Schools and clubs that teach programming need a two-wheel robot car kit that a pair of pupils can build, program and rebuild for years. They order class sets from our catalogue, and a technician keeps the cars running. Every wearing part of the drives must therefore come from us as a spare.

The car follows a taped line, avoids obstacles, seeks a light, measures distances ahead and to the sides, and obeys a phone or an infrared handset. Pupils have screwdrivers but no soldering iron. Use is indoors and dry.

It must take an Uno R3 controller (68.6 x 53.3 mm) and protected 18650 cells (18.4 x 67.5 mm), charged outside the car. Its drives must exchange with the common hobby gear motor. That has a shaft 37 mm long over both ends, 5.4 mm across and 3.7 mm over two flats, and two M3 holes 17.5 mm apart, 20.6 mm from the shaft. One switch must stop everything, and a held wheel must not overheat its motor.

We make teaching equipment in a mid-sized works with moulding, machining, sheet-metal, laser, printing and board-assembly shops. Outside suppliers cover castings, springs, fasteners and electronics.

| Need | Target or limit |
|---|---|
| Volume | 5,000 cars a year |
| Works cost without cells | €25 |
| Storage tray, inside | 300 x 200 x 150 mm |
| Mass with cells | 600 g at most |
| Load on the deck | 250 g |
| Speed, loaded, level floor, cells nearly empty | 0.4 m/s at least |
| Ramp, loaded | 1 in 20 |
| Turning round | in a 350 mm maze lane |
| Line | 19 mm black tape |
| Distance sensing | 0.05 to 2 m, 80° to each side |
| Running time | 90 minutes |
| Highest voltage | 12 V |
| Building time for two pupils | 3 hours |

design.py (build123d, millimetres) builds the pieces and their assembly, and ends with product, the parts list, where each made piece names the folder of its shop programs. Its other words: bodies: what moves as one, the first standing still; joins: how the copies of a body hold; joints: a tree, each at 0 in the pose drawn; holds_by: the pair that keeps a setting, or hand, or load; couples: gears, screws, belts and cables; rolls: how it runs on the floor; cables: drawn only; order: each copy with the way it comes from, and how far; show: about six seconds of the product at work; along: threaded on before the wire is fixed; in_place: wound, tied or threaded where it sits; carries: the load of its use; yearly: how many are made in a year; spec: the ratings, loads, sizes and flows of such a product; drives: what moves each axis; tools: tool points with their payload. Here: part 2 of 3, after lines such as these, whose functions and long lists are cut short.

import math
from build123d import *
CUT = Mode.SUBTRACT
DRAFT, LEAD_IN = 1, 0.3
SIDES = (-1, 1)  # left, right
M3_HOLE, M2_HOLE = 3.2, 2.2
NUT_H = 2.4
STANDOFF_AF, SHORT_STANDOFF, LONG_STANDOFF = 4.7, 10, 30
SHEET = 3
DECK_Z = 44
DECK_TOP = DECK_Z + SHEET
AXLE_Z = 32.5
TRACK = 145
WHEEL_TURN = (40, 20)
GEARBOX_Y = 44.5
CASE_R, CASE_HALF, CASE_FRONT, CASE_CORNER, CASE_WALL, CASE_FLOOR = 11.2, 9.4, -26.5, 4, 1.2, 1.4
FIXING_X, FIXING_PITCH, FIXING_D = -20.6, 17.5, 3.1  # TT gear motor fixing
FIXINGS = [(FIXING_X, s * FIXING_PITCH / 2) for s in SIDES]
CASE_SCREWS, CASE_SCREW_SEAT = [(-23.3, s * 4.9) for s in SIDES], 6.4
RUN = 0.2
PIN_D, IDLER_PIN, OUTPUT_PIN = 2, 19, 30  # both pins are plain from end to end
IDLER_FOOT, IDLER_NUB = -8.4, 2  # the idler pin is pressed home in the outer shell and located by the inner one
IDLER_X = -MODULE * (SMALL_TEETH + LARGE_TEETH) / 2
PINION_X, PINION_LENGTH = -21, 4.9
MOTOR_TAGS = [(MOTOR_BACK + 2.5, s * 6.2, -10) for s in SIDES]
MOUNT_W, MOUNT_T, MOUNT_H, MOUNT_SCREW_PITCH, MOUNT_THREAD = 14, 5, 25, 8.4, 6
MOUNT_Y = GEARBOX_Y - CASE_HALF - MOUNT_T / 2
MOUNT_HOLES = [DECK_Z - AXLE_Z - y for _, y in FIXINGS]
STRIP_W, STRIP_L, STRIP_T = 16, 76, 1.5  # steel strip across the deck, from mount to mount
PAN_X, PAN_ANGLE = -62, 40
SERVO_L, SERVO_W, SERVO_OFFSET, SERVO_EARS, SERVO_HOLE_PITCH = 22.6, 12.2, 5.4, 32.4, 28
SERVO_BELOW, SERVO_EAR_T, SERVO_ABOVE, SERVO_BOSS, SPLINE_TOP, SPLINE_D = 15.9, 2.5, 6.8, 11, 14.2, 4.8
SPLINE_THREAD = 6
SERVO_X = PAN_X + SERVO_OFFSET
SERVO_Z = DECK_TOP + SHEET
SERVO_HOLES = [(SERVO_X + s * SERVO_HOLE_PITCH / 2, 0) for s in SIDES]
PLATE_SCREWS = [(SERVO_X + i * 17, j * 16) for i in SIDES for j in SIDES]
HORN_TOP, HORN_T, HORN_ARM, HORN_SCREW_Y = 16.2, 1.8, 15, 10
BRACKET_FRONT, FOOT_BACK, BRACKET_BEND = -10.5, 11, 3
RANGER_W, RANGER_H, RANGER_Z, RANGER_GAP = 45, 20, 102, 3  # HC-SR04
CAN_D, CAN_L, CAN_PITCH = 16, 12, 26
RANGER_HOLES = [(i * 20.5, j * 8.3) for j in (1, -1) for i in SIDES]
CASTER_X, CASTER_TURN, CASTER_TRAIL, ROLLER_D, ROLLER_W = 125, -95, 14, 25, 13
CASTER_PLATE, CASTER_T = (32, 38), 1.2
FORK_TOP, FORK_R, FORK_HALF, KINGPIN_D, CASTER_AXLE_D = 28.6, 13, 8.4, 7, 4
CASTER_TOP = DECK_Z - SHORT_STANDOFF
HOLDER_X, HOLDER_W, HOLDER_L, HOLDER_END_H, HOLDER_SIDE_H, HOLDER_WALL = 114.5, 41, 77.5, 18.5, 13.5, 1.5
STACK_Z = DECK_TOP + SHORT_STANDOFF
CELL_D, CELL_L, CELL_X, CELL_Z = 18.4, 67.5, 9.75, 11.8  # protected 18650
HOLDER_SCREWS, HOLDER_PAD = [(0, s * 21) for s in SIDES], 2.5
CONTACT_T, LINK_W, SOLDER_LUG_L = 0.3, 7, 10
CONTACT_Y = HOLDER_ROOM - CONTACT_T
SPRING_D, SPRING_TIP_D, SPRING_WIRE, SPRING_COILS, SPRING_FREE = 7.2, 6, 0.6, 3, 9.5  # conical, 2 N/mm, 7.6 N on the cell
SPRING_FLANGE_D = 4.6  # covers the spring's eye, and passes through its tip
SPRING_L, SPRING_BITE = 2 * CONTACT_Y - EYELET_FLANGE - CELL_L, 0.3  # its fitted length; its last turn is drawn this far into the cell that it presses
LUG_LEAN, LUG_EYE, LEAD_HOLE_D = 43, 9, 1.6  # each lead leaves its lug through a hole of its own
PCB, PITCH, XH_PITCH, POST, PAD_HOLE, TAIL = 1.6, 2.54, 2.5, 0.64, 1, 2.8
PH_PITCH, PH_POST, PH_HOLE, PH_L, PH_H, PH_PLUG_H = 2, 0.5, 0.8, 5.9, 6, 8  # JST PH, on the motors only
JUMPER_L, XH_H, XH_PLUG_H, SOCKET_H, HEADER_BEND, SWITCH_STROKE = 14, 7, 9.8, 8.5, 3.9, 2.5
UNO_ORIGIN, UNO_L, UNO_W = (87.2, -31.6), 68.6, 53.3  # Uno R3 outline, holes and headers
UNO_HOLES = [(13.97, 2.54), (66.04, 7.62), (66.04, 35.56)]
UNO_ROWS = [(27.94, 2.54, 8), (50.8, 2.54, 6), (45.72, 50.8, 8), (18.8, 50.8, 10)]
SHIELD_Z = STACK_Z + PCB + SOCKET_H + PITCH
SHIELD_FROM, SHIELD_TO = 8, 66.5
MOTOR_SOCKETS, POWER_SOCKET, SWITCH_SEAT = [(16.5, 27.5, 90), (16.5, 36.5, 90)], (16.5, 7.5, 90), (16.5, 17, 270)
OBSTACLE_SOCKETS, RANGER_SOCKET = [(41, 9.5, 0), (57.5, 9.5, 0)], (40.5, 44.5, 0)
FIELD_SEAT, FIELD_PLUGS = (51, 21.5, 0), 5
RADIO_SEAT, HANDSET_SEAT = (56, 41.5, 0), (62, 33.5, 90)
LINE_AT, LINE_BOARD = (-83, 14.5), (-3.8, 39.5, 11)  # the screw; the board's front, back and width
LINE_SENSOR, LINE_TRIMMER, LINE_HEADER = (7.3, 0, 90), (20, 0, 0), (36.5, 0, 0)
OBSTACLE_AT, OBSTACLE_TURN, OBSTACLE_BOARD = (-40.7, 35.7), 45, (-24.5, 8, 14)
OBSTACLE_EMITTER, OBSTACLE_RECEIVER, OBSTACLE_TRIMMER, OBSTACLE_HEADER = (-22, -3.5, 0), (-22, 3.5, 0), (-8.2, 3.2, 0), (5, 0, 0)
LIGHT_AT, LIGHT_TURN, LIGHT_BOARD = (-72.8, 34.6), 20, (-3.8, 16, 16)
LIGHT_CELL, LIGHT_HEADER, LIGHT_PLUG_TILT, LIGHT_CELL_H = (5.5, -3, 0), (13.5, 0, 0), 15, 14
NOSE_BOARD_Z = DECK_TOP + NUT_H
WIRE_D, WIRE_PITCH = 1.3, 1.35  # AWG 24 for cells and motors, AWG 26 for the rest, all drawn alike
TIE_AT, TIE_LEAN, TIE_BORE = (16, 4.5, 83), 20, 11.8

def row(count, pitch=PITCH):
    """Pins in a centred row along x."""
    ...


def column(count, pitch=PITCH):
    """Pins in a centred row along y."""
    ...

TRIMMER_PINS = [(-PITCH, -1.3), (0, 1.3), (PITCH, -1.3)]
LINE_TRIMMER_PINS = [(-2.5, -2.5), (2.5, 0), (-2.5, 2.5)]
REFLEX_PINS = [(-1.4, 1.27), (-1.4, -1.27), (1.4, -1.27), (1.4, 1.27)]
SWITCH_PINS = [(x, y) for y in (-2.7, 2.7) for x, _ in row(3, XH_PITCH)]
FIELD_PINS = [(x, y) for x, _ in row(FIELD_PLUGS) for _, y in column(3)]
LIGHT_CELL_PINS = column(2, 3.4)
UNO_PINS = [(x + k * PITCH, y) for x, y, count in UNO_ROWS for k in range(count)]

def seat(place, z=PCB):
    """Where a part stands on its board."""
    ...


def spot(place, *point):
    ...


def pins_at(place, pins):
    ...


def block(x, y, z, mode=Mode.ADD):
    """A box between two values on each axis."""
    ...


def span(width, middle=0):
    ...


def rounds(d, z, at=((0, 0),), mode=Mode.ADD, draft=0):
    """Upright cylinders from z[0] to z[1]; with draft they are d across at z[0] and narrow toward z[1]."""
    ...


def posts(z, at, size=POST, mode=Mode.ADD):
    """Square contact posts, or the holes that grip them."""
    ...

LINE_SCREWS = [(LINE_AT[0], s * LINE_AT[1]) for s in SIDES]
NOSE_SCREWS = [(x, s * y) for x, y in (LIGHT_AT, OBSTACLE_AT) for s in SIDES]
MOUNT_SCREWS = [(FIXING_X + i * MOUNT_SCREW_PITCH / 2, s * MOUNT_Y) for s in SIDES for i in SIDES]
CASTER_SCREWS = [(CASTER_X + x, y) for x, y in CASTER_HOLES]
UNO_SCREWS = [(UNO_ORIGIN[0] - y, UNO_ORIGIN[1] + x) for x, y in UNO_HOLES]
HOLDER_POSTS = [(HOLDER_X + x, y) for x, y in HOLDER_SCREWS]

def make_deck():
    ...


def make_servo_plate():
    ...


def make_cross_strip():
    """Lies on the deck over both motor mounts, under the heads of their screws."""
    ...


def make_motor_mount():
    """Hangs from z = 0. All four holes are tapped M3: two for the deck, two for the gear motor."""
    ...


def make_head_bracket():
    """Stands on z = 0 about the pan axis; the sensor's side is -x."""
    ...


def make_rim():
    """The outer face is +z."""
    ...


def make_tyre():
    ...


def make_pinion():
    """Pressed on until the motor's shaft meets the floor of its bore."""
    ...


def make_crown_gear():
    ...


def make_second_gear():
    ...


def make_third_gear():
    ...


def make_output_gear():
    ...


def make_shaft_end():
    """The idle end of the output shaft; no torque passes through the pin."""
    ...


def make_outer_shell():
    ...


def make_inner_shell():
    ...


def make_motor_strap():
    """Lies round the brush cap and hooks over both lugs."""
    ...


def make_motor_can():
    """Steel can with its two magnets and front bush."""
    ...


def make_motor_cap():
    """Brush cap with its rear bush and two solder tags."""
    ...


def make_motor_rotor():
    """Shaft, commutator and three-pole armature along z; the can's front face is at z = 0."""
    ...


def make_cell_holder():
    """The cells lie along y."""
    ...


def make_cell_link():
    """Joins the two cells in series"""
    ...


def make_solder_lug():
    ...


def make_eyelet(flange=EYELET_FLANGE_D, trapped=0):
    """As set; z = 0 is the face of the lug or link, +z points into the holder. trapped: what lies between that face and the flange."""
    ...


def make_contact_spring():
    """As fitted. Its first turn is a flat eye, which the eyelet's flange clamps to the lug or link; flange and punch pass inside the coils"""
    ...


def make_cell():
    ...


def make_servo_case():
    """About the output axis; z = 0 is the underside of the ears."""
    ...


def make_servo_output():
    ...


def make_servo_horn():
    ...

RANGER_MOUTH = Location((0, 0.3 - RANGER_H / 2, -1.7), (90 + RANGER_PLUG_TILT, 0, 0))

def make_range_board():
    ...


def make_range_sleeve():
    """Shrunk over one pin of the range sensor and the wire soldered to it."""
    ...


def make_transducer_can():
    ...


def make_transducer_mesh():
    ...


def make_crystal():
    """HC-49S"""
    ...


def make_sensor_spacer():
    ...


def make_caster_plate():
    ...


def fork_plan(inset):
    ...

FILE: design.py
def make_caster_fork():
    """The roller trails toward +x."""
    axle_z = ROLLER_D / 2
    with BuildPart() as fork:
        extrude(fork_plan(0), amount=FORK_TOP)
        fillet(fork.faces().sort_by(Axis.Z)[-1].edges(), 1)
        extrude(fork_plan(CASTER_T), amount=FORK_TOP - CASTER_T, mode=CUT)
        with BuildSketch(Plane.XZ):
            Polygon((-FORK_R, FORK_TOP), (-FORK_R, FORK_TOP - 5), (CASTER_TRAIL - 2.2, axle_z - 3.6), (CASTER_TRAIL + 4.2, axle_z), (FORK_R, FORK_TOP), align=None)
            with Locations((CASTER_TRAIL, axle_z)):
                Circle(4.2)
        extrude(amount=FORK_R, both=True, mode=Mode.INTERSECT)
        rounds(2 * FORK_R - 1, (FORK_TOP - 0.5, FORK_TOP + 1.3))  # lower race
        rounds(2 * FORK_R - 3.4, (FORK_TOP, FORK_TOP + 1.3), mode=CUT)
        rounds(KINGPIN_D + 0.2, (axle_z, FORK_TOP), mode=CUT)
        with Locations(Location((CASTER_TRAIL, 0, axle_z), (90, 0, 0))):  # hollow riveted axle
            rounds(CASTER_AXLE_D, span(2 * FORK_HALF))
            for s in SIDES:
                rounds(6.6, (s * (FORK_HALF - 0.3), s * (FORK_HALF + 1.1)), draft=20)
            rounds(2.8, span(4 * FORK_HALF), mode=CUT)
    return fork.part


def make_caster_roller():
    with BuildPart() as roller:
        rounds(ROLLER_D, span(ROLLER_W))
        fillet(roller.edges().filter_by(GeomType.CIRCLE), 3)
        for s in SIDES:
            rounds(16, (s * ROLLER_W / 2, s * (ROLLER_W / 2 - 1.5)), mode=CUT, draft=25)
        rounds(8, span(2 * (FORK_HALF - CASTER_T) - 0.4))
        rounds(CASTER_AXLE_D + RUN, span(2 * FORK_HALF), mode=CUT)
    return roller.part


# ---------------------------------------------------------------- Uno R3 controller

def make_controller_board():
    with BuildPart() as board:
        with BuildSketch():
            Polygon((0, 0), (66, 0), (66, 2.5), (UNO_L, 5.1), (UNO_L, 37.8), (66, 40.4), (66, 51.8), (64.5, UNO_W), (0, UNO_W), align=None)
            with Locations(*UNO_HOLES, (15.24, 50.8)):
                Circle(M3_HOLE / 2, mode=CUT)
        extrude(amount=PCB)
        block(span(5, 20), span(5, 35), (PCB, PCB + 1))  # USB bridge
        block(span(3.5, 7), span(6.5, 17.5), (PCB, PCB + 1.7))  # 5 V regulator
        rounds(1.5, (0, -1.6), UNO_PINS, draft=15)  # solder joints of the sockets
        rounds(2.6, (0, -2.2), [*[(4, 38.1 + y) for _, y in column(2, 12)], (4.5, 7.6), (9.5, 7.6)], draft=15)  # and of the USB socket and the jack
    return board.part


def make_controller_socket(pins):
    """The two sockets of one edge as one strip"""
    with BuildPart() as socket:
        first, last = min(x for x, _ in pins), max(x for x, _ in pins)
        block((first - PITCH / 2, last + PITCH / 2), span(PITCH, pins[0][1]), (0, SOCKET_H))
        posts((2, SOCKET_H), pins, POST - 0.02, CUT)
    return socket.part


def make_controller_chip():
    """ATmega328P in its socket."""
    with BuildPart() as chip:
        block(span(35.6), span(10), (0, 3.6))
        block(span(34.6), span(6.6), (3.6, 7.4))
        posts((3.6, 6), [(x, s * 3.6) for x, _ in row(14) for s in SIDES], 0.9)
    return chip.part


def make_controller_usb():
    """USB-B; the mouth faces -x."""
    with BuildPart() as usb:
        block((0, 16.2), span(12), (0, 10.9))
        fillet(usb.edges().filter_by(Axis.X).group_by(Axis.Z)[-1], 0.6)
        with BuildSketch(Plane.YZ):
            Polygon((-4.2, 1.4), (4.2, 1.4), (4.2, 7.6), (2.7, 9.2), (-2.7, 9.2), (-4.2, 7.6), align=None)
            with Locations((0, 5.2)):
                Rectangle(5.6, 3.2, mode=CUT)
        extrude(amount=9, mode=CUT)
        for s in SIDES:  # a spring tongue is lanced in each side of the shell
            with BuildSketch(Plane.XZ.offset(s * 6)):
                with Locations((6, 5.2)):
                    Rectangle(8, 3.6)
                with Locations((5.5, 5.2)):
                    Rectangle(7, 2.4, mode=CUT)
            extrude(amount=-s * 0.4, mode=CUT)
    return usb.part


def make_controller_jack():
    """5.5 x 2.1 barrel jack; the mouth faces -x."""
    with BuildPart() as jack:
        block((0, 3.5), span(9), (0, 10.9))
        fillet(jack.edges().filter_by(Axis.X), 0.6)
        block((0, 12.8), span(8.4), (0, 6.5))
        with BuildSketch(Plane.YZ):
            with Locations((0, 6.5)):
                Circle(4.1)
        extrude(amount=12.8)
        with BuildSketch(Plane.YZ):
            with Locations((0, 6.5)):
                Circle(3.15)
                Circle(1, mode=CUT)
        extrude(amount=9.5, mode=CUT)
    return jack.part


def make_controller_capacitor():
    with BuildPart() as capacitor:
        rounds(6.3, (0, 5.6))
        fillet(capacitor.edges().sort_by(Axis.Z)[-1], 0.4)
        block(span(6.6), span(6.6), (0, 1))
    return capacitor.part


def make_controller_button():
    with BuildPart() as button:
        block(span(6), span(6), (0, 2.6))
        rounds(3.4, (2.6, 4))
    return button.part


def make_post_header(pins, tail):
    """Upright posts in a plastic strip, which stands on z = 0."""
    with BuildPart() as header:
        with BuildSketch():
            xs, ys = zip(*pins)
            with Locations(((min(xs) + max(xs)) / 2, (min(ys) + max(ys)) / 2)):
                Rectangle(max(xs) - min(xs) + PITCH, max(ys) - min(ys) + PITCH)
        extrude(amount=PITCH)
        posts((-tail, PITCH + 6), pins)
    return header.part


def make_radio():
    """HC-06 module; it stands on its four pins."""
    with BuildPart() as radio:
        block(span(4 * PITCH), span(PITCH), (0, PITCH))
        posts((-6, 0), row(4))
        block(span(15.5), (-2.4, -0.9), (1.5, 37))
        block(span(13), (-0.9, -0.1), (9.5, 36.5))
        for z, size in ((15, 7), (24, 6)):
            block(span(size), (-0.1, 0.8), span(size, z))
    return radio.part


# ---------------------------------------------------------------- boards and their leaded parts

def sensor_board(size, holes):
    """About its screw hole, with the parts on +z and the plug toward +x."""
    front, back, width = size
    with BuildPart() as board:
        with BuildSketch():
            with Locations(((front + back) / 2, 0)):
                RectangleRounded(back - front, width, 1)
            Circle(M3_HOLE / 2, mode=CUT)
            with Locations(*holes):
                Circle(PAD_HOLE / 2, mode=CUT)
        extrude(amount=PCB)
    return board.part


def make_line_board():
    return sensor_board(LINE_BOARD, pins_at(LINE_SENSOR, REFLEX_PINS) + pins_at(LINE_TRIMMER, LINE_TRIMMER_PINS) + pins_at(LINE_HEADER, column(3)))


def make_obstacle_board():
    diodes = pins_at(OBSTACLE_EMITTER, column(2)) + pins_at(OBSTACLE_RECEIVER, column(2))
    return sensor_board(OBSTACLE_BOARD, diodes + pins_at(OBSTACLE_TRIMMER, TRIMMER_PINS) + pins_at(OBSTACLE_HEADER, column(3)))


def make_light_board():
    return sensor_board(LIGHT_BOARD, pins_at(LIGHT_CELL, LIGHT_CELL_PINS) + pins_at(LIGHT_HEADER, column(3)))


def make_shield():
    """In the controller's coordinates."""
    holes = UNO_PINS + pins_at(SWITCH_SEAT, SWITCH_PINS) + pins_at(FIELD_SEAT, FIELD_PINS) + pins_at(RADIO_SEAT, row(4)) + pins_at(HANDSET_SEAT, row(3))
    for places, count in (([POWER_SOCKET], 2), (OBSTACLE_SOCKETS, 3), ([RANGER_SOCKET], 4)):
        holes += [pin for place in places for pin in pins_at(place, row(count, XH_PITCH))]
    with BuildPart() as board:
        with BuildSketch():
            with Locations(((SHIELD_FROM + SHIELD_TO) / 2, UNO_W / 2)):
                RectangleRounded(SHIELD_TO - SHIELD_FROM, UNO_W, 2)
            with Locations(*holes):
                Circle(PAD_HOLE / 2, mode=CUT)
            with Locations(*[pin for place in MOTOR_SOCKETS for pin in pins_at(place, row(2, PH_PITCH))]):
                Circle(PH_HOLE / 2, mode=CUT)
        extrude(amount=PCB)
    return board.part


def xh_length(count):
    return (count - 1) * XH_PITCH + 4.9


def make_xh_socket(count):
    """JST XH, with two key slots in its front wall."""
    with BuildPart() as socket:
        block(span(xh_length(count)), (-3.4, 2.35), (0, XH_H))
        block(span(xh_length(count) - 1.5), (-2.6, 1.6), (2, XH_H), CUT)
        for x, _ in row(2, (count - 1) * XH_PITCH + 0.6):
            block(span(1.2, x), (1, 3), (3, XH_H), CUT)
        posts((-TAIL, XH_H - 0.6), row(count, XH_PITCH))
    return socket.part


def make_xh_plug(count):
    with BuildPart() as plug:
        block(span(xh_length(count) - 1.7), (-2.5, 1.5), (2, XH_PLUG_H))
        block(span(xh_length(count)), (-2.5, 1.5), (XH_PLUG_H - 0.8, XH_PLUG_H))
        for x, _ in row(2, (count - 1) * XH_PITCH + 0.6):
            block(span(0.9, x), (1, 2.2), (3.2, XH_PLUG_H - 0.8))
        posts((2, XH_H), row(count, XH_PITCH), POST - 0.02, CUT)
    return plug.part


def make_motor_socket():
    """JST PH, with a key slot in its front wall; the cells' XH plug is too large to enter it."""
    with BuildPart() as socket:
        block(span(PH_L), (-2.8, 1.7), (0, PH_H))
        block(span(PH_L - 1), (-2.3, 1.2), (1.8, PH_H), CUT)
        block(span(1.4), (1, 2), (2.6, PH_H), CUT)
        posts((-TAIL, PH_H - 0.6), row(2, PH_PITCH), PH_POST)
    return socket.part


def make_motor_plug():
    with BuildPart() as plug:
        block(span(PH_L - 1.2), (-2.2, 1.1), (1.8, PH_PLUG_H))
        block(span(PH_L - 0.1), (-2.8, 1.7), (PH_PLUG_H - 0.8, PH_PLUG_H))
        block(span(1.1), (1, 1.7), (2.8, PH_PLUG_H - 0.8))
        posts((1.8, PH_H), row(2, PH_PITCH), PH_POST - 0.02, CUT)
    return plug.part


def make_jumper_plug(count):
    """2.54 mm crimp housing; its mouth is at z = 0."""
    with BuildPart() as plug:
        block(span(count * PITCH), span(2.5), (0, JUMPER_L))
        posts((0, 6.5), row(count), POST - 0.02, CUT)
        for x, _ in row(count):  # latch windows
            block(span(1.4, x), (0.8, 2), (4.5, 6), CUT)
    return plug.part


def header_mouth(tilt):
    """Where the plug meets an angled header."""
    way = Vector(1, 0, 0).rotate(Axis.Y, -tilt)
    return Plane(Vector(0, 0, HEADER_BEND) + way * 2, x_dir=(0, 1, 0), z_dir=way).location


def make_angled_header(tilt):
    with BuildPart() as header:
        block(span(PITCH), span(3 * PITCH), (0, 2.5))
        posts((-TAIL, HEADER_BEND + POST / 2), column(3))
        with Locations(header_mouth(tilt)):
            posts((-2, 6), row(3))
    return header.part


def make_radio_socket():
    with BuildPart() as socket:
        block(span(4 * PITCH + 0.4), span(PITCH), (0, SOCKET_H))
        posts((-TAIL, 0), row(4))
        posts((2, SOCKET_H), row(4), POST - 0.02, CUT)
    return socket.part


def make_switch_body():
    with BuildPart() as body:
        block(span(8.5), span(8.5), (0, 8.5))
        rounds(5.6, (8.5, 10))
        posts((-TAIL, 0), SWITCH_PINS)
        block(span(4.1), span(4.1), (4, 10), CUT)
    return body.part


def make_switch_stem():
    with BuildPart() as stem:
        block(span(3.9), span(3.9), (4 + SWITCH_STROKE, 13))
        block(span(3), span(2), (13, 16))
    return stem.part


def make_handset_receiver():
    """It looks toward -y."""
    with BuildPart() as receiver:
        block(span(6.4), span(3), (0, 7.4))
        with Locations((0, -1.5, 4.2)):
            Sphere(2.1)
        block(span(6.4), (1.5, 3), (0, 7.4), CUT)
        rounds(0.5, (-TAIL, 0), row(3))
    return receiver.part


def make_trimmer():
    """3362P"""
    with BuildPart() as trimmer:
        block(span(7), span(6.6), (0, 4.6))
        rounds(4.6, (4.6, 5.6))
        for x, y in ((3, 0.7), (0.7, 3)):
            block(span(x), span(y), (4.8, 5.6), CUT)
        rounds(0.5, (-TAIL, 0), TRIMMER_PINS)
    return trimmer.part


def make_line_trimmer():
    """RM065: it stands on three legs, with a round rotor on top."""
    with BuildPart() as trimmer:
        with BuildSketch(Plane.XY.offset(2)):
            Circle(3.3)
            with Locations((-1.8, 0)):
                Rectangle(3.6, 6.4)
        extrude(amount=3)
        rounds(5.8, (5, 6.6))
        fillet(trimmer.edges().sort_by(Axis.Z)[-1], 0.5)
        for x, y in ((3.6, 0.7), (0.7, 3.6)):
            block(span(x), span(y), (5.6, 6.6), CUT)
        posts((0, 2), LINE_TRIMMER_PINS, 1.2)
        rounds(0.7, (-TAIL, 0), LINE_TRIMMER_PINS)
    return trimmer.part


def make_reflex_sensor():
    """ITR20001/T, 6.4 x 4.9 x 6.5: its flat base has four leads, and no clips or peg."""
    with BuildPart() as sensor:
        block(span(6.4), span(4.9), (0, 5))
        block(span(0.5), span(4.9), (5, 6.5))
        rounds(2.4, (5, 6.3), row(2, 3.2))
        fillet(sensor.edges().filter_by(GeomType.CIRCLE).group_by(Axis.Z)[-1], 1)
        rounds(0.5, (-TAIL, 0), REFLEX_PINS)
    return sensor.part


def make_infrared_diode():
    """5 mm package on bent legs; it looks toward -x."""
    height, neck = 3.2, 3.5
    with BuildPart() as diode:
        with Locations(Location((-neck, 0, height), (0, -90, 0))):
            rounds(5, (0, 8.6))
        fillet(diode.edges().sort_by(Axis.X)[0], 2.4)
        with Locations(Location((-neck, 0, height), (0, -90, 0))):
            rounds(5.8, (0, 1))
        posts((-TAIL, height), column(2), 0.5)
        for _, y in column(2):
            block((-neck, 0.25), span(0.5, y), span(0.5, height))
    return diode.part


def make_photoresistor():
    """On long legs, looking up and toward -x."""
    with BuildPart() as cell:
        with Locations(Location((0, 0, LIGHT_CELL_H), (0, -40, 0))):
            rounds(5.1, span(2))
        rounds(0.5, (-TAIL, LIGHT_CELL_H), LIGHT_CELL_PINS)
        rounds(1.7, (0, 0.7), LIGHT_CELL_PINS, draft=35)  # solder
    return cell.part


def make_cable_tie():
    with BuildPart() as tie:
        rounds(TIE_BORE + 1.6, span(10), [(0, 0), (-0.4, 0)])  # thin hook-and-loop strip; its ends lap on the -x side, and sink into each other
        rounds(TIE_BORE, span(12), mode=CUT)
    return tie.part


# ---------------------------------------------------------------- fasteners

def make_pan_screw(d, length, head_d, head_h, point=0):
    with BuildPart() as screw:
        rounds(head_d, (0, head_h))
        fillet(screw.edges().sort_by(Axis.Z)[-1], head_h / 2)
        rounds(d, (0, point - length))
        if point:
            rounds(d, (point - length, -length), draft=27)
        for x, y in ((d, d / 4), (d / 4, d)):
            block(span(x), span(y), (head_h / 2, head_h), CUT)
    return screw.part


def make_holder_screw():
    with BuildPart() as screw:
        rounds(6.72, (0, -1.86), draft=45)
        rounds(3, (0, -6))
        with BuildSketch():
            RegularPolygon(1, 6, major_radius=False)
        extrude(amount=-1.3, mode=CUT)
    return screw.part


def make_hexagon(d, flats, height):
    """A nut or a standoff, tapped through."""
    with BuildPart() as hexagon:
        with BuildSketch():
            RegularPolygon(flats / 2, 6, major_radius=False)
            Circle(d / 2, mode=CUT)
        extrude(amount=height)
    return hexagon.part


def make_pin(length):
    with BuildPart() as pin:
        rounds(PIN_D, (0, length))
        chamfer(pin.edges().filter_by(GeomType.CIRCLE), LEAD_IN)
    return pin.part


# ---------------------------------------------------------------- places

FLIP = Rot(180, 0, 0)
GEARBOXES = [Location((0, s * GEARBOX_Y, AXLE_Z), (-s * 90, 0, 0)) for s in SIDES]
OUTPUTS = [box * Rot(0, 0, turn) for box, turn in zip(GEARBOXES, WHEEL_TURN)]
WHEELS = [output * Pos(0, 0, TRACK / 2 - GEARBOX_Y) for output in OUTPUTS]
IDLERS = [box * Pos(IDLER_X, 0, 0) for box in GEARBOXES]
ALONG_MOTOR = Rot(0, 90, 0)
SERVO = Pos(PAN_X, 0, SERVO_Z)
HEAD = SERVO * Rot(0, 0, PAN_ANGLE)
RANGER = HEAD * Plane((BRACKET_FRONT - RANGER_GAP, 0, RANGER_Z - SERVO_Z), x_dir=(0, -1, 0), z_dir=(-1, 0, 0)).location
FORK = Location((CASTER_X, 0, 0), (0, 0, CASTER_TURN))
ROLLER = FORK * Location((CASTER_TRAIL, 0, ROLLER_D / 2), (90, 0, 0))
HOLDER = Pos(HOLDER_X, 0, STACK_Z)
CONTACTS = {(i, j): HOLDER * Location((i * CELL_X, j * CONTACT_Y, CELL_Z), (j * 90, 0, 0)) for j in SIDES for i in SIDES}
LUGS = [CONTACTS[i, -1] * Location((0, 0, -CONTACT_T), (0, 0, 90 + i * LUG_LEAN)) for i in SIDES]
UNO = Location((*UNO_ORIGIN, STACK_Z), (0, 0, 90))
SHIELD = Location((*UNO_ORIGIN, SHIELD_Z), (0, 0, 90))
LINE_BOARDS = [Pos(x, y, DECK_Z - LONG_STANDOFF) * FLIP for x, y in LINE_SCREWS]
LIGHT_BOARDS = [Location((LIGHT_AT[0], s * LIGHT_AT[1], NOSE_BOARD_Z), (0, 0, -s * LIGHT_TURN)) for s in SIDES]
OBSTACLE_BOARDS = [Location((OBSTACLE_AT[0], s * OBSTACLE_AT[1], NOSE_BOARD_Z), (0, 0, -s * OBSTACLE_TURN)) for s in SIDES]
LINE_PLUGS = [board * seat(LINE_HEADER) * header_mouth(0) for board in LINE_BOARDS]
OBSTACLE_PLUGS = [board * seat(OBSTACLE_HEADER) * header_mouth(0) for board in OBSTACLE_BOARDS]
LIGHT_PLUGS = [board * seat(LIGHT_HEADER) * header_mouth(LIGHT_PLUG_TILT) for board in LIGHT_BOARDS]
FIELD = [SHIELD * seat(FIELD_SEAT) * Location((x, y, PITCH), (0, 0, 90)) for x, y in row(FIELD_PLUGS)]
MOTOR_PLUGS = [SHIELD * seat(place) for place in MOTOR_SOCKETS]
TWO_WAY = SHIELD * seat(POWER_SOCKET)
THREE_WAY = [SHIELD * seat(place) for place in OBSTACLE_SOCKETS]
FOUR_WAY = SHIELD * seat(RANGER_SOCKET)
TIE = Location(TIE_AT, (0, TIE_LEAN, 0))

if __name__ == "__main__":
    outer_shell, inner_shell, strap, mount = make_outer_shell(), make_inner_shell(), make_motor_strap(), make_motor_mount()
    pinion, crown_gear, second_gear, third_gear = make_pinion(), make_crown_gear(), make_second_gear(), make_third_gear()
    output_gear, shaft_end, rim, tyre = make_output_gear(), make_shaft_end(), make_rim(), make_tyre()
    motor_can, motor_cap, rotor = make_motor_can(), make_motor_cap(), make_motor_rotor()
    idler_pin, output_pin = make_pin(IDLER_PIN), make_pin(OUTPUT_PIN)
    line_board, obstacle_board, light_board = make_line_board(), make_obstacle_board(), make_light_board()
    trimmer, reflex_sensor, diode, photoresistor = make_trimmer(), make_reflex_sensor(), make_infrared_diode(), make_photoresistor()
    line_trimmer, motor_socket, motor_plug = make_line_trimmer(), make_motor_socket(), make_motor_plug()
    angled_header, raised_header, jumper_plug = make_angled_header(0), make_angled_header(LIGHT_PLUG_TILT), make_jumper_plug(3)
    sockets, plugs = ({count: make(count) for count in (2, 3, 4)} for make in (make_xh_socket, make_xh_plug))
    stack_pins = {count: make_post_header([(k * PITCH, 0) for k in range(count)], TAIL) for count in (6, 8, 10)}
    programming_header = make_post_header([(x, y) for x, _ in row(2) for _, y in column(3)], 0)
    can, mesh, crystal, capacitor, spacer = make_transducer_can(), make_transducer_mesh(), make_crystal(), make_controller_capacitor(), make_sensor_spacer()
    range_sleeve = make_range_sleeve()
    cell, spring, eyelet, lug = make_cell(), make_contact_spring(), make_eyelet(), make_solder_lug()
    spring_eyelet = make_eyelet(SPRING_FLANGE_D, SPRING_WIRE)
    m3 = {length: make_pan_screw(3, length, 5.6, 2.4) for length in (5, 8, 10, 25)}
    servo_screw, sensor_screw, holder_screw = make_pan_screw(2, 8, 4, 1.6), make_pan_screw(1.6, 10, 3.2, 1.3), make_holder_screw()
    case_screw, foot_screw = make_pan_screw(2.2, 13, 4.2, 1.8, 1.76), make_pan_screw(1.7, 6.5, 3.2, 1.4, 1.36)
    nut, servo_nut, sensor_nut = make_hexagon(3, 5.5, NUT_H), make_hexagon(2, 4, 1.6), make_hexagon(1.6, 3.2, 1.3)
    short_standoff, long_standoff = make_hexagon(3, STANDOFF_AF, SHORT_STANDOFF), make_hexagon(3, STANDOFF_AF, LONG_STANDOFF)

    assembly = Compound(children=[
        Pos(0, 0, DECK_Z) * make_deck(),  # Deck-1
        Pos(FIXING_X, 0, DECK_TOP) * make_cross_strip(),  # Cross strip-1
        *[Pos(FIXING_X, s * MOUNT_Y, DECK_Z) * mount for s in SIDES],  # Motor mount
        *[box * outer_shell for box in GEARBOXES],  # Outer shell
        *[box * FLIP * inner_shell for box in GEARBOXES],  # Inner shell
        *[box * Pos(x, y, CASE_SCREW_SEAT) * case_screw for box in GEARBOXES for x, y in CASE_SCREWS],  # Case screw
        *[box * motor_can for box in GEARBOXES],  # Motor can
        *[box * motor_cap for box in GEARBOXES],  # Motor cap
        *[box * Pos(CASE_FRONT, 0, 0) * ALONG_MOTOR * rotor for box in GEARBOXES],  # Motor rotor
        *[box * strap for box in GEARBOXES],  # Motor strap
        *[box * Pos(PINION_X, 0, 0) * ALONG_MOTOR * pinion for box in GEARBOXES],  # Pinion
        *[idler * Pos(0, 0, IDLER_FOOT) * idler_pin for idler in IDLERS],  # Idler pin
        *[idler * crown_gear for idler in IDLERS],  # Crown gear
        *[box * second_gear for box in GEARBOXES],  # Second gear
        *[idler * third_gear for idler in IDLERS],  # Third gear
        *[output * output_gear for output in OUTPUTS],  # Output gear
        *[output * Pos(0, 0, -OUTPUT_PIN / 2) * output_pin for output in OUTPUTS],  # Output pin
        *[output * FLIP * shaft_end for output in OUTPUTS],  # Shaft end
        *[wheel * rim for wheel in WHEELS],  # Rim
        *[wheel * tyre for wheel in WHEELS],  # Tyre
        *[box * Pos(x, y, CASE_HALF) * m3[25] for box in GEARBOXES for x, y in FIXINGS],  # Motor bolt
        *[Pos(x, y, DECK_TOP + STRIP_T) * m3[8] for x, y in MOUNT_SCREWS],  # Deck screw
        *[Pos(x, y, DECK_TOP) * m3[8] for x, y in CASTER_SCREWS + LINE_SCREWS],  # Deck screw
        *[Pos(x, y, DECK_Z) * FLIP * m3[8] for x, y in UNO_SCREWS + HOLDER_POSTS],  # Deck screw
        *[Pos(x, y, CASTER_TOP) * short_standoff for x, y in CASTER_SCREWS],  # Short standoff
        *[Pos(x, y, DECK_TOP) * short_standoff for x, y in UNO_SCREWS + HOLDER_POSTS],  # Short standoff
        *[Pos(x, y, DECK_Z - LONG_STANDOFF) * long_standoff for x, y in LINE_SCREWS],  # Long standoff
        *[Pos(x, y, CASTER_TOP - CASTER_T) * FLIP * m3[5] for x, y in CASTER_SCREWS],  # Short screw
        *[board * Pos(0, 0, PCB) * m3[5] for board in LINE_BOARDS],  # Short screw
        *[Pos(x, y, STACK_Z + PCB) * m3[5] for x, y in UNO_SCREWS],  # Short screw
        Pos(CASTER_X, 0, 0) * make_caster_plate(),  # Caster plate-1
        FORK * make_caster_fork(),  # Caster fork-1
        ROLLER * make_caster_roller(),  # Caster roller-1
        Pos(SERVO_X, 0, DECK_TOP) * make_servo_plate(),  # Servo plate-1
        *[Pos(x, y, SERVO_Z) * m3[10] for x, y in PLATE_SCREWS],  # Long screw
        *[Pos(x, y, NOSE_BOARD_Z + PCB) * m3[10] for x, y in NOSE_SCREWS],  # Long screw
        *[Pos(x, y, DECK_Z - NUT_H) * nut for x, y in PLATE_SCREWS + NOSE_SCREWS],  # Deck nut
        *[Pos(x, y, DECK_TOP) * nut for x, y in NOSE_SCREWS],  # Spacer nut
        SERVO * make_servo_case(),  # Servo case-1
        HEAD * make_servo_output(),  # Servo output-1
        *[Pos(x, y, SERVO_Z + SERVO_EAR_T) * servo_screw for x, y in SERVO_HOLES],  # Servo screw
        *[Location((x, y, DECK_TOP - 1.6), (0, 0, 90)) * servo_nut for x, y in SERVO_HOLES],  # Servo nut
        HEAD * make_servo_horn(),  # Servo horn-1
        HEAD * Pos(0, 0, HORN_TOP + SHEET) * make_pan_screw(2, 10, 4, 1.6),  # Horn screw-1
        HEAD * Pos(0, 0, HORN_TOP) * make_head_bracket(),  # Head bracket-1
        *[HEAD * Pos(0, s * HORN_SCREW_Y, HORN_TOP + SHEET) * foot_screw for s in SIDES],  # Foot screw
        RANGER * make_range_board(),  # Range board-1
        *[RANGER * Pos(s * CAN_PITCH / 2, 0, PCB) * can for s in SIDES],  # Transducer can
        *[RANGER * Pos(s * CAN_PITCH / 2, 0, PCB) * mesh for s in SIDES],  # Transducer mesh
        RANGER * Pos(0, 7, PCB) * crystal,  # Range crystal-1
        *[RANGER * Pos(x, y, -RANGER_GAP) * spacer for x, y in RANGER_HOLES[:2]],  # Sensor spacer
        *[RANGER * Pos(x, y, PCB) * sensor_screw for x, y in RANGER_HOLES[:2]],  # Sensor screw
        *[RANGER * Pos(x, y, -RANGER_GAP - SHEET - 1.3) * sensor_nut for x, y in RANGER_HOLES[:2]],  # Sensor nut
        *[RANGER * RANGER_MOUTH * Pos(x, y, 0) * range_sleeve for x, y in row(4)],  # Range sleeve
        *[board * line_board for board in LINE_BOARDS],  # Line board
        *[board * seat(LINE_SENSOR) * reflex_sensor for board in LINE_BOARDS],  # Reflex sensor
        *[board * seat(LINE_TRIMMER) * line_trimmer for board in LINE_BOARDS],  # Line trimmer
        *[board * seat(LINE_HEADER) * angled_header for board in LINE_BOARDS],  # Angled header
        *[board * obstacle_board for board in OBSTACLE_BOARDS],  # Obstacle board
        *[board * seat(OBSTACLE_EMITTER) * diode for board in OBSTACLE_BOARDS],  # Infrared emitter
        *[board * seat(OBSTACLE_RECEIVER) * diode for board in OBSTACLE_BOARDS],  # Infrared receiver
        *[board * seat(OBSTACLE_TRIMMER) * trimmer for board in OBSTACLE_BOARDS],  # Trimmer
        *[board * seat(OBSTACLE_HEADER) * angled_header for board in OBSTACLE_BOARDS],  # Angled header
        *[board * light_board for board in LIGHT_BOARDS],  # Light board
        *[board * seat(LIGHT_CELL) * photoresistor for board in LIGHT_BOARDS],  # Photoresistor
        *[board * seat(LIGHT_HEADER) * raised_header for board in LIGHT_BOARDS],  # Raised header
        *[place * jumper_plug for place in LINE_PLUGS + OBSTACLE_PLUGS + LIGHT_PLUGS + FIELD],  # Jumper plug
        UNO * make_controller_board(),  # Controller board-1
        UNO * Pos(0, 0, PCB) * make_controller_socket(UNO_PINS[:14]),  # Controller power socket-1
        UNO * Pos(0, 0, PCB) * make_controller_socket(UNO_PINS[14:]),  # Controller signal socket-1
        UNO * Pos(46.4, 16.4, PCB) * make_controller_chip(),  # Controller chip-1
        UNO * Pos(-6.3, 38.1, PCB) * make_controller_usb(),  # Controller USB socket-1
        UNO * Pos(-1.9, 7.6, PCB) * make_controller_jack(),  # Controller jack-1
        *[UNO * Pos(x, 9.5, PCB) * capacitor for x in (17.5, 24.7)],  # Controller capacitor
        UNO * Pos(18.5, 26, PCB) * crystal,  # Controller crystal-1
        UNO * Pos(6, 49, PCB) * make_controller_button(),  # Controller button-1
        *[UNO * seat(place) * programming_header for place in ((64.9, 27.9, 0), (18.3, 46.2, 90))],  # Controller header
        SHIELD * make_shield(),  # Shield-1
        *[SHIELD * Pos(x, y, 0) * FLIP * stack_pins[8] for x, y, count in UNO_ROWS if count == 8],  # Stack pins 8
        SHIELD * Pos(*UNO_ROWS[1][:2], 0) * FLIP * stack_pins[6],  # Stack pins 6-1
        SHIELD * Pos(*UNO_ROWS[3][:2], 0) * FLIP * stack_pins[10],  # Stack pins 10-1
        *[place * motor_socket for place in MOTOR_PLUGS],  # Motor socket
        *[place * motor_plug for place in MOTOR_PLUGS],  # Motor plug
        TWO_WAY * sockets[2],  # Two-way socket-1
        TWO_WAY * plugs[2],  # Two-way plug-1
        *[place * sockets[3] for place in THREE_WAY],  # Three-way socket
        *[place * plugs[3] for place in THREE_WAY],  # Three-way plug
        FOUR_WAY * sockets[4],  # Four-way socket-1
        FOUR_WAY * plugs[4],  # Four-way plug-1
        SHIELD * seat(FIELD_SEAT) * make_post_header(FIELD_PINS, TAIL),  # Sensor header-1
        SHIELD * seat(SWITCH_SEAT) * make_switch_body(),  # Switch body-1
        SHIELD * seat(SWITCH_SEAT) * make_switch_stem(),  # Switch stem-1
        SHIELD * seat(HANDSET_SEAT) * make_handset_receiver(),  # Handset receiver-1
        SHIELD * seat(RADIO_SEAT) * make_radio_socket(),  # Radio socket-1
        SHIELD * seat(RADIO_SEAT, PCB + SOCKET_H) * make_radio(),  # Radio-1
        HOLDER * make_cell_holder(),  # Cell holder-1
        *[HOLDER * Pos(x, y, HOLDER_PAD) * holder_screw for x, y in HOLDER_SCREWS],  # Holder screw
        CONTACTS[1, 1] * Pos(-CELL_X, 0, -CONTACT_T) * make_cell_link(),  # Cell link-1
        *[place * lug for place in LUGS],  # Solder lug
        *[CONTACTS[-s, s] * eyelet for s in SIDES],  # Eyelet
        *[CONTACTS[s, s] * spring_eyelet for s in SIDES],  # Spring eyelet
        *[CONTACTS[s, s] * spring for s in SIDES],  # Contact spring
        *[CONTACTS[s, s] * Pos(0, 0, SPRING_L) * cell for s in SIDES],  # Cell
        TIE * make_cable_tie(),  # Cable tie-1
    ])


# ---------------------------------------------------------------- leads

def terminals(place, points, way, body="frame"):
    """The ends of a lead's wires on one part, and the way in which they leave it."""
    return body, [spot(place, *point) for point in points], spot(place, *way) - place.position


def jumper_end(place, count=3, body="frame"):
    return terminals(place, [(x, y, JUMPER_L) for x, y in row(count)], (0, 0, 1), body)


def xh_end(place, count):
    return terminals(place, [(x, -0.5, XH_PLUG_H) for x, _ in row(count, XH_PITCH)], (0, 0, 1))

def lead(colours, start, route, end, twist=0):
    """Wires side by side along a route; only their first ends move with the start's body, and a ribbon twists above the tie."""
    (body, firsts, out), (_, lasts, back) = start, end
    first_row, last_row = ((ends[-1] - ends[0]).normalized() if len(ends) > 1 else Vector(0, 1, 0) for ends in (firsts, lasts))
    flat = Vector(0, -1 if first_row.Y < -0.1 else 1, 0)
    middle = [flat.rotate(Axis((0, 0, 0), Vector(c) - Vector(a)), twist * (b[2] > TIE_AT[2] + 10)) for a, b, c in zip(route, route[1:], route[2:])]
    rows = [(flat + first_row * 2).normalized(), *middle, (flat + last_row * 2).normalized()]
    wires = []
    for k, colour in enumerate(colours):
        points = [firsts[k], *[Vector(point) + across * row(len(colours), WIRE_PITCH)[k][0] for point, across in zip(route, rows)], lasts[k]]
        ways = [out, *[((b - a).normalized() + (c - b).normalized()).normalized() for a, b, c in zip(points, points[1:], points[2:])], -back]
        through = [["frame" if i else body, [round(v, 2) for v in point], [round(v, 3) for v in way]] for i, (point, way) in enumerate(zip(points, ways))]
        wires.append({"d": WIRE_D, "finish": colour + " plastic", "through": through})
    return wires


def tied(layer, across):
    """A lead's way through the tie, in one of five layers from front to back."""
    return [tuple(spot(TIE, layer * WIRE_PITCH * 1.1, across * WIRE_PITCH, z)) for z in (-5, 5)]


BLACK, WHITE, BROWN, RED, ORANGE, YELLOW, GREEN, BLUE = "#161616", "#eeeeee", "#6a2a14", "#c41e1e", "#f07818", "#f7cf1c", "#2f9c48", "#1c56b8"
THREE_CORE = [WHITE, RED, BLACK]  # signal, 5 V, ground
HEAD_LOOP = [(-50, 0.5, 72.4), (-41, 2.5, 70.8)]  # above the sweep of the bracket's foot; the sag to the tie is the slack

OBSTACLE_ROUTES = [
    [(-21, -16, 54.5), (-9, -7, 53), (3, 0, 61), *tied(-2, -1.5), (24, -3, 101), (37, -5, 114), (54, -3, 119), (70, 3, 112), (77, 8.5, 95)],
    [(-21, 16, 54.5), (-9, 11, 53), (3, 8, 61), *tied(-2, 1.5), (21, 9, 103), (32, 11, 117), (50, 12, 122), (68, 19, 113), (77, 25, 95)]]
LIGHT_ROUTES = [
    [(-38, -22, 61), (-25, -24, 60.5), (-12, -29, 55), (-1, -23, 51.5), (5, -10, 55), (10, 0, 67), *tied(-1, -1.5), (25, 2, 101), (37, 3, 114), (53, 8, 117), (63, 13, 109), (65.6, 14.3, 97)],
    [(-38, 22, 61), (-25, 24, 60.5), (-12, 29, 55), (-1, 25, 51.5), (6, 15, 56), (10, 8, 67), *tied(-1, 1.5), (25, 9, 101), (37, 11, 114), (52, 13, 117), (63, 16, 109), (65.6, 16.9, 97)]]
RANGE_ROUTE = [*HEAD_LOOP, (-31, 5, 60), (-21, 4, 52), (-8, 2, 51.5), (5, 2, 58), (11.5, 2.5, 68), *tied(0, -1.5), (22, 1, 98), (29, 3, 110), (38, 7, 109), (42.6, 9, 94)]
SERVO_ROUTE = [(-74.5, 0, 29.5), (-65, 0, 21), (-49, 0, 16.5), (-28, 0, 17), (-2, 0, 24), (11, 3, 38), (12, 6, 52), (12.5, 7, 67), *tied(0, 2), (26, 9, 100), (38, 11, 111), (52, 13, 113), (62, 18, 107), (65.6, 19.4, 97)]
LINE_ROUTES = [[(-22, s * 14.5, 7.5), (-5, s * 13, 10), (10, s * 10, 23), (15, s * 7, 42), (14, 3 + s * 4, 60), *tied(1, s * 1.5), (27, 6 + s * 2, 98), (39, 9 + s * 2, 108 + s), (53, 13 + s, 111 + s), (63, 21 + s, 106), (65.6, 23.2 + s * 1.3, 96)] for s in SIDES]
MOTOR_ROUTES = [[(-45, s * 25, 32), (-30, s * 18, 31), (-6, s * 13, 30), (12, s * 7, 34), (19, s * 3, 46), (17, 3 + s * 2, 62), *tied(2, s), (29, 1 + s * 2, 92 + s), (43 - s * 3, -7 + s * 2, 92.5 + s), (52.5 - s * 4.5, -13.5, 88.5)] for s in SIDES]
CELL_ROUTES = [
    [(112.8, -43, 62), (121, -47, 60.5), (131, -47, 65), (128, -46, 77), (116, -43, 92), (98, -36, 103), (83, -25, 100), (79.5, -16.5, 89)],
    [(120, -43, 62.3), (129, -45.3, 63), (141, -45.5, 66), (145, -46, 77), (133, -46, 94), (112, -43, 102), (95, -32, 97), (83, -19, 88)]]
SERVO_EXIT = terminals(SERVO, [(SERVO_OFFSET - SERVO_L / 2, y, 3 - SERVO_BELOW) for _, y in column(3, WIRE_PITCH)], (-1, 0, 0))

LEADS = [
    *lead([YELLOW, ORANGE, RED, BROWN], jumper_end(RANGER * RANGER_MOUTH, 4, "head"), RANGE_ROUTE, xh_end(FOUR_WAY, 4), twist=50),
    *lead([ORANGE, RED, BROWN], SERVO_EXIT, SERVO_ROUTE, jumper_end(FIELD[2])),
]
for k, side in enumerate(SIDES):
    LEADS += lead(([RED, ORANGE, YELLOW], [BLUE, GREEN, YELLOW])[k], jumper_end(OBSTACLE_PLUGS[k]), OBSTACLE_ROUTES[k], xh_end(THREE_WAY[k], 3), twist=50)
    LEADS += lead(THREE_CORE, jumper_end(LIGHT_PLUGS[k]), LIGHT_ROUTES[k], jumper_end(FIELD[k]))
    LEADS += lead(THREE_CORE, jumper_end(LINE_PLUGS[k]), LINE_ROUTES[k], jumper_end(FIELD[3 + k]))
    LEADS += lead([RED, BLACK], terminals(GEARBOXES[k], MOTOR_TAGS[::-side], (0, 0, -1)), MOTOR_ROUTES[k], terminals(MOTOR_PLUGS[k], [(x, -0.5, PH_PLUG_H) for x, _ in row(2, PH_PITCH)], (0, 0, 1)))
    LEADS += lead([(BLACK, RED)[k]], terminals(LUGS[k], [(LUG_EYE, 0, 0)], (0, 0, -1)), CELL_ROUTES[k], terminals(TWO_WAY, [(-side * XH_PITCH / 2, -0.5, XH_PLUG_H)], (0, 0, 1)))


# ---------------------------------------------------------------- product

UP, DOWN = [0, 0, 1], [0, 0, -1]
NAMES = ("left", "right")
WHEEL_RPM = 200


def copies(piece, first, last=None):
    return [f"{piece}-{n}" for n in range(first, (last or first) + 1)]


def way(place, *local):
    return [round(v, 4) for v in spot(place, *local) - place.position]


def put(names, direction=None, travel=20):
    return {"put": [names] if isinstance(names, str) else names, **({"from": direction, "travel": travel} if direction else {})}


def made(folder, material, finish, **more):
    return {"folder": folder, "material": material, "finish": finish, **more}


def bought(name, finish, material, grams, **more):
    return {"bought": name, "finish": finish, "material": material, "grams": grams, **more}


def tapped(d, pitch, start, end):
    return {"male": False, "d": d, "pitch": pitch, "from": start, "to": end}


def hinge(name, moves, place, on="frame", **more):
    return {"name": name, "type": "hinge", "on": on, "moves": moves, "at": list(place.position), "axis": way(place, 0, 0, 1), **more}


def gear_motor_steps(n):
    box = GEARBOXES[n - 1]
    inward, outward, pair = way(box, 0, 0, -1), way(box, 0, 0, 1), (2 * n - 1, 2 * n)
    return [
        {"group": f"motor {n}", "steps": [put([f"Motor can-{n}", f"Motor cap-{n}", f"Motor rotor-{n}"]), put(f"Pinion-{n}", [1, 0, 0], 8)]},
        {"group": f"output {n}", "steps": [put(f"Output gear-{n}"), put(f"Output pin-{n}", inward)]},
        {"group": f"gear motor {n}", "steps": [
            put(f"Outer shell-{n}"), put(f"Idler pin-{n}", inward), put(f"@output {n}", inward, 30), put(f"Third gear-{n}", inward), put(f"@motor {n}", inward, 25),
            put(f"Crown gear-{n}", inward), put(f"Second gear-{n}", inward, 25), put(f"Shaft end-{n}", inward), put(f"Inner shell-{n}", inward, 25),
            put(copies("Case screw", *pair), outward), put(f"Motor strap-{n}", [-1, 0, 0], 30),
            put(f"Motor mount-{n}", inward), put(copies("Motor bolt", *pair), outward, 30)]},
        put(f"@gear motor {n}", DOWN, 30), put(copies("Deck screw", *pair), UP),
    ]


def sensor_steps(n):
    line, obstacle, light = f"line sensor {n}", f"obstacle sensor {n}", f"light sensor {n}"
    return [
        {"group": line, "steps": [put(f"Line board-{n}"), put([f"Reflex sensor-{n}", f"Line trimmer-{n}", f"Angled header-{n}"], DOWN), put(f"Long standoff-{n}", UP), put(f"Short screw-{4 + n}", DOWN)]},
        put("@" + line, DOWN), put(f"Deck screw-{8 + n}", UP),
        {"group": light, "steps": [put(f"Light board-{n}"), put([f"Photoresistor-{n}", f"Raised header-{n}"], UP), put(f"Long screw-{4 + n}", UP), put(f"Spacer nut-{n}", DOWN)]},
        put("@" + light, UP), put(f"Deck nut-{4 + n}", DOWN, 10),
        {"group": obstacle, "steps": [put(f"Obstacle board-{n}"), put([f"Infrared emitter-{n}", f"Infrared receiver-{n}", f"Trimmer-{n}", f"Angled header-{2 + n}"], UP), put(f"Long screw-{6 + n}", UP), put(f"Spacer nut-{2 + n}", DOWN)]},
        put("@" + obstacle, UP), put(f"Deck nut-{6 + n}", DOWN, 10),
    ]


MOTOR, SERVO_UNIT, CASTER = "size 130 brushed DC motor 3-6 V, 9600 rpm, 1.2 A stall, knurled shaft", "SG90 micro servo 5 V, 0.18 N m", "swivel castor 25 mm, plate 38 x 32"
CONTROLLER, RANGE_SENSOR, SWITCH = "Uno R3 controller module, 7-12 V, works from 6 V", "HC-SR04 ultrasonic range module 5 V 15 mA", "latching push switch 8.5 x 8.5, two poles, 30 V 0.1 A"
BLACK_PLASTIC, WHITE_PLASTIC, GEAR_WHITE, GLOSS_BLACK = "#18181a plastic", "#f4f2ee plastic", "#f3f1e8 plastic", "#0c0c0e plastic"
CONTROLLER_PARTS = [f"Controller {part}-1" for part in ("board", "power socket", "signal socket", "chip", "USB socket", "jack", "capacitor", "crystal", "button", "header")] + ["Controller capacitor-2", "Controller header-2"]
RANGE_PARTS = ["Range board-1", *copies("Transducer can", 1, 2), *copies("Transducer mesh", 1, 2), "Range crystal-1"]
STACK_PINS = [*copies("Stack pins 8", 1, 2), "Stack pins 6-1", "Stack pins 10-1"]
SHIELD_PARTS = [*copies("Motor socket", 1, 2), "Two-way socket-1", *copies("Three-way socket", 1, 2), "Four-way socket-1", "Sensor header-1", "Handset receiver-1", "Radio socket-1"]
FORWARD, BACKWARD = way(HEAD, -1, 0, 0), way(HEAD, 1, 0, 0)

product = {
    "name": "Two-wheel Arduino robot car",
    "yearly": 5000,
    "pieces": {
        "Deck": made("deck", "PETG", GLOSS_BLACK),
        "Cross strip": made("cross_strip", "steel", "zinc steel"),
        "Servo plate": made("servo_plate", "PETG", GLOSS_BLACK),
        "Head bracket": made("head_bracket", "PETG", GLOSS_BLACK),
        "Motor mount": made("motor_mount", "aluminium 6061-T6", "aluminium", threads=[
            *[tapped(3, 0.5, [x, 0, 0], [x, 0, -MOUNT_THREAD]) for x, _ in row(2, MOUNT_SCREW_PITCH)],
            *[tapped(3, 0.5, [0, -MOUNT_T / 2, -down], [0, MOUNT_T / 2, -down]) for down in MOUNT_HOLES]]),
        "Outer shell": made("outer_shell", "ABS", "#e9d21e plastic"),
        "Inner shell": made("inner_shell", "ABS", "#e9d21e plastic"),
        "Motor strap": made("motor_strap", "PET", "clear", flexible=True),
        "Pinion": made("pinion", "acetal (POM)", GEAR_WHITE),
        "Crown gear": made("crown_gear", "PA6", GEAR_WHITE),
        "Second gear": made("second_gear", "acetal (POM)", GEAR_WHITE),
        "Third gear": made("third_gear", "PA6", GEAR_WHITE),
        "Output gear": made("output_gear", "acetal (POM)", GEAR_WHITE),
        "Shaft end": made("shaft_end", "acetal (POM)", GEAR_WHITE),
        "Rim": made("rim", "ABS", "#fcc80a plastic"),
        "Tyre": made("tyre", "TPE", "black rubber"),
        "Cell holder": made("cell_holder", "PP", BLACK_PLASTIC),
        "Cell link": made("cell_link", "brass C260", "brass"),
        "Shield": made("shield", "FR4", BLACK_PLASTIC),
        "Line board": made("line_board", "FR4", BLACK_PLASTIC),
        "Obstacle board": made("obstacle_board", "FR4", BLACK_PLASTIC),
        "Light board": made("light_board", "FR4", BLACK_PLASTIC),
        "Motor can": bought(MOTOR, "zinc steel", "steel", 10),
        "Motor cap": bought(MOTOR, "#e6e4dc plastic", "PA6", 1.5),
        "Motor rotor": bought(MOTOR, "steel", "steel", 6),
        "Servo case": bought(SERVO_UNIT, "#1c34c8 plastic", "PC", 8.5),
        "Servo output": bought(SERVO_UNIT, GEAR_WHITE, "acetal (POM)", 0.5, threads=[tapped(2, 0.4, [0, 0, SPLINE_TOP], [0, 0, SPLINE_TOP - SPLINE_THREAD])]),
        "Servo horn": bought("SG90 double-arm horn, 20 splines", WHITE_PLASTIC, "PA6", 0.4),
        "Caster plate": bought(CASTER, "zinc steel", "steel", 14),
        "Caster fork": bought(CASTER, "zinc steel", "steel", 11),
        "Caster roller": bought(CASTER, "#ececee plastic", "PP", 5),
        "Range board": bought(RANGE_SENSOR, "#123a66 plastic", "FR4", 4),
        "Transducer can": bought(RANGE_SENSOR, "aluminium", "aluminium", 2),
        "Transducer mesh": bought(RANGE_SENSOR, "#2a2a2c plastic", "steel", 0.1),
        "Range crystal": bought(RANGE_SENSOR, "nickel", "steel", 0.4),
        "Controller board": bought(CONTROLLER, "#141a48 plastic", "FR4", 12),
        "Controller power socket": bought(CONTROLLER, BLACK_PLASTIC, "PBT", 1.2),
        "Controller signal socket": bought(CONTROLLER, BLACK_PLASTIC, "PBT", 1.5),
        "Controller chip": bought(CONTROLLER, BLACK_PLASTIC, "epoxy", 3.5),
        "Controller USB socket": bought(CONTROLLER, "nickel", "steel", 3.3),
        "Controller jack": bought(CONTROLLER, BLACK_PLASTIC, "PBT", 1.4),
        "Controller capacitor": bought(CONTROLLER, "aluminium", "aluminium", 0.3),
        "Controller crystal": bought(CONTROLLER, "nickel", "steel", 0.4),
        "Controller button": bought(CONTROLLER, "#b42a24 plastic", "PA6", 0.2),
        "Controller header": bought(CONTROLLER, "brass", "brass", 0.4),
        "Radio": bought("HC-06 Bluetooth serial module 5 V 40 mA", "#24384a plastic", "FR4", 3.5),
        "Radio socket": bought("pin socket 1 x 4, 2.54 mm", BLACK_PLASTIC, "PBT", 0.4),
        "Switch body": bought(SWITCH, WHITE_PLASTIC, "PA6", 0.7),
        "Switch stem": bought(SWITCH, "#1668e0 plastic", "acetal (POM)", 0.2),
        "Handset receiver": bought("VS1838B infrared receiver 38 kHz 5 V", "nickel", "epoxy", 0.4),
        "Sensor header": bought("pin header 3 x 5, 2.54 mm", BLACK_PLASTIC, "PBT", 1),
        **{f"Stack pins {count}": bought(f"pin header 1 x {count}, 2.54 mm", BLACK_PLASTIC, "PBT", 0.07 * count) for count in (6, 8, 10)},
        **{f"{word}-way socket": bought(f"JST XH socket B{count}B-XH-A, 3 A", WHITE_PLASTIC, "PA6", 0.15 * count) for word, count in (("Two", 2), ("Three", 3), ("Four", 4))},
        **{f"{word}-way plug": bought(f"JST XH plug XHP-{count}, 3 A", WHITE_PLASTIC, "PA6", 0.1 * count) for word, count in (("Two", 2), ("Three", 3), ("Four", 4))},
        "Motor socket": bought("JST PH socket B2B-PH-K, 2 A", WHITE_PLASTIC, "PA6", 0.2),
        "Motor plug": bought("JST PH plug PHR-2, 2 A", WHITE_PLASTIC, "PA6", 0.15),
        "Angled header": bought("right-angle pin header 1 x 3, 2.54 mm", BLACK_PLASTIC, "PBT", 0.25),
        "Raised header": bought("angled pin header 1 x 3, 2.54 mm", BLACK_PLASTIC, "PBT", 0.25),
        "Jumper plug": bought("crimp plug 1 x 3, 2.54 mm", BLACK_PLASTIC, "PBT", 0.4),
        "Range sleeve": bought("heat-shrink sleeve 2.2 x 14, adhesive-lined", BLACK_PLASTIC, "TPE", 0.05),
        "Trimmer": bought("3362P trimmer 10k", "#1d5fd0 plastic", "PBT", 0.4),
        "Line trimmer": bought("RM065 trimmer 10k", "#1d4fb8 plastic", "PBT", 0.3),
        "Reflex sensor": bought("ITR20001/T reflective optical sensor", BLACK_PLASTIC, "PC", 0.3),
        "Infrared emitter": bought("infrared LED 5 mm 940 nm 20 mA", "clear", "epoxy", 0.3),
        "Infrared receiver": bought("infrared phototransistor 5 mm", GLOSS_BLACK, "epoxy", 0.3),
        "Photoresistor": bought("GL5528 photoresistor 5 mm", "#e6c8b4 plastic", "ceramic", 0.2),
        "Cell": bought("18650 lithium-ion cell 3.7 V 2200 mAh with protection circuit", "#a868e6 plastic", "steel", 44),
        "Solder lug": bought("solder lug 3.2 mm", "tin", "brass", 0.15),
        "Eyelet": bought("tubular brass rivet 3.2 x 3", "brass", "brass C260", 0.2, set=True),
        "Spring eyelet": bought("tubular brass rivet 3.2 x 3.5, small head", "brass", "brass C260", 0.2, set=True),
        "Contact spring": bought(f"conical battery contact spring with rivet eye, nickel-plated music wire {SPRING_WIRE} x {SPRING_D}, {SPRING_FREE} free", "nickel", "spring steel", 0.2, flexible=True),
        "Cable tie": bought("thin hook-and-loop cable tie 10 x 65 x 0.8", BLACK_PLASTIC, "PA6", 0.3, flexible=True),
        "Short standoff": bought("brass standoff M3 x 10, female at both ends", "brass", "brass", 1.1, threads=[tapped(3, 0.5, [0, 0, 0], [0, 0, SHORT_STANDOFF])]),
        "Long standoff": bought("brass standoff M3 x 30, female at both ends", "brass", "brass", 3.4, threads=[tapped(3, 0.5, [0, 0, 0], [0, 0, LONG_STANDOFF])]),
        "Sensor spacer": bought("nylon spacer 3.4 x 1.8 x 3", BLACK_PLASTIC, "PA6", 0.03),
        "Idler pin": bought(f"plain ground steel gear pin {PIN_D} x {IDLER_PIN}, length within 0.1", "steel", "steel", 0.47),
        "Output pin": bought(f"plain ground steel gear pin {PIN_D} x {OUTPUT_PIN}, length within 0.1", "steel", "steel", 0.74),
        "Short screw": {"bought": "ISO7045 M3x5"},
        "Deck screw": {"bought": "ISO7045 M3x8"},
        "Long screw": {"bought": "ISO7045 M3x10"},
        "Motor bolt": {"bought": "ISO7045 M3x25"},  # these and the deck screws have a nylon locking patch
        "Holder screw": {"bought": "ISO10642 M3x6"},
        "Servo screw": {"bought": "ISO7045 M2x8"},
        "Horn screw": {"bought": "ISO7045 M2x10"},
        "Sensor screw": {"bought": "ISO7045 M1.6x10"},
        "Case screw": {"bought": "TAPPING 2.2x13"},
        "Foot screw": {"bought": "TAPPING 1.7x6.5"},
        **{name: {"bought": "ISO4032 M3"} for name in ("Deck nut", "Spacer nut")},
        "Servo nut": {"bought": "ISO4032 M2"},
        "Sensor nut": {"bought": "ISO4032 M1.6"},
    },
    "bodies": {
        "frame": ["Deck-1"],
        **{f"{name} {body}": [f"{piece}-{n}" for piece in pieces] for n, name in enumerate(NAMES, 1) for body, pieces in (
            ("wheel", ["Rim", "Tyre", "Output gear", "Output pin", "Shaft end"]), ("third gear", ["Third gear"]), ("second gear", ["Second gear"]), ("crown gear", ["Crown gear"]), ("rotor", ["Motor rotor", "Pinion"]))},
        "head": ["Servo output-1", "Servo horn-1", "Horn screw-1", "Head bracket-1", *copies("Range sleeve", 1, 4), *RANGE_PARTS, *[copy for piece in ("Foot screw", "Sensor spacer", "Sensor screw", "Sensor nut") for copy in copies(piece, 1, 2)]],
        "fork": ["Caster fork-1"],
        "roller": ["Caster roller-1"],
        "button": ["Switch stem-1"],
    },
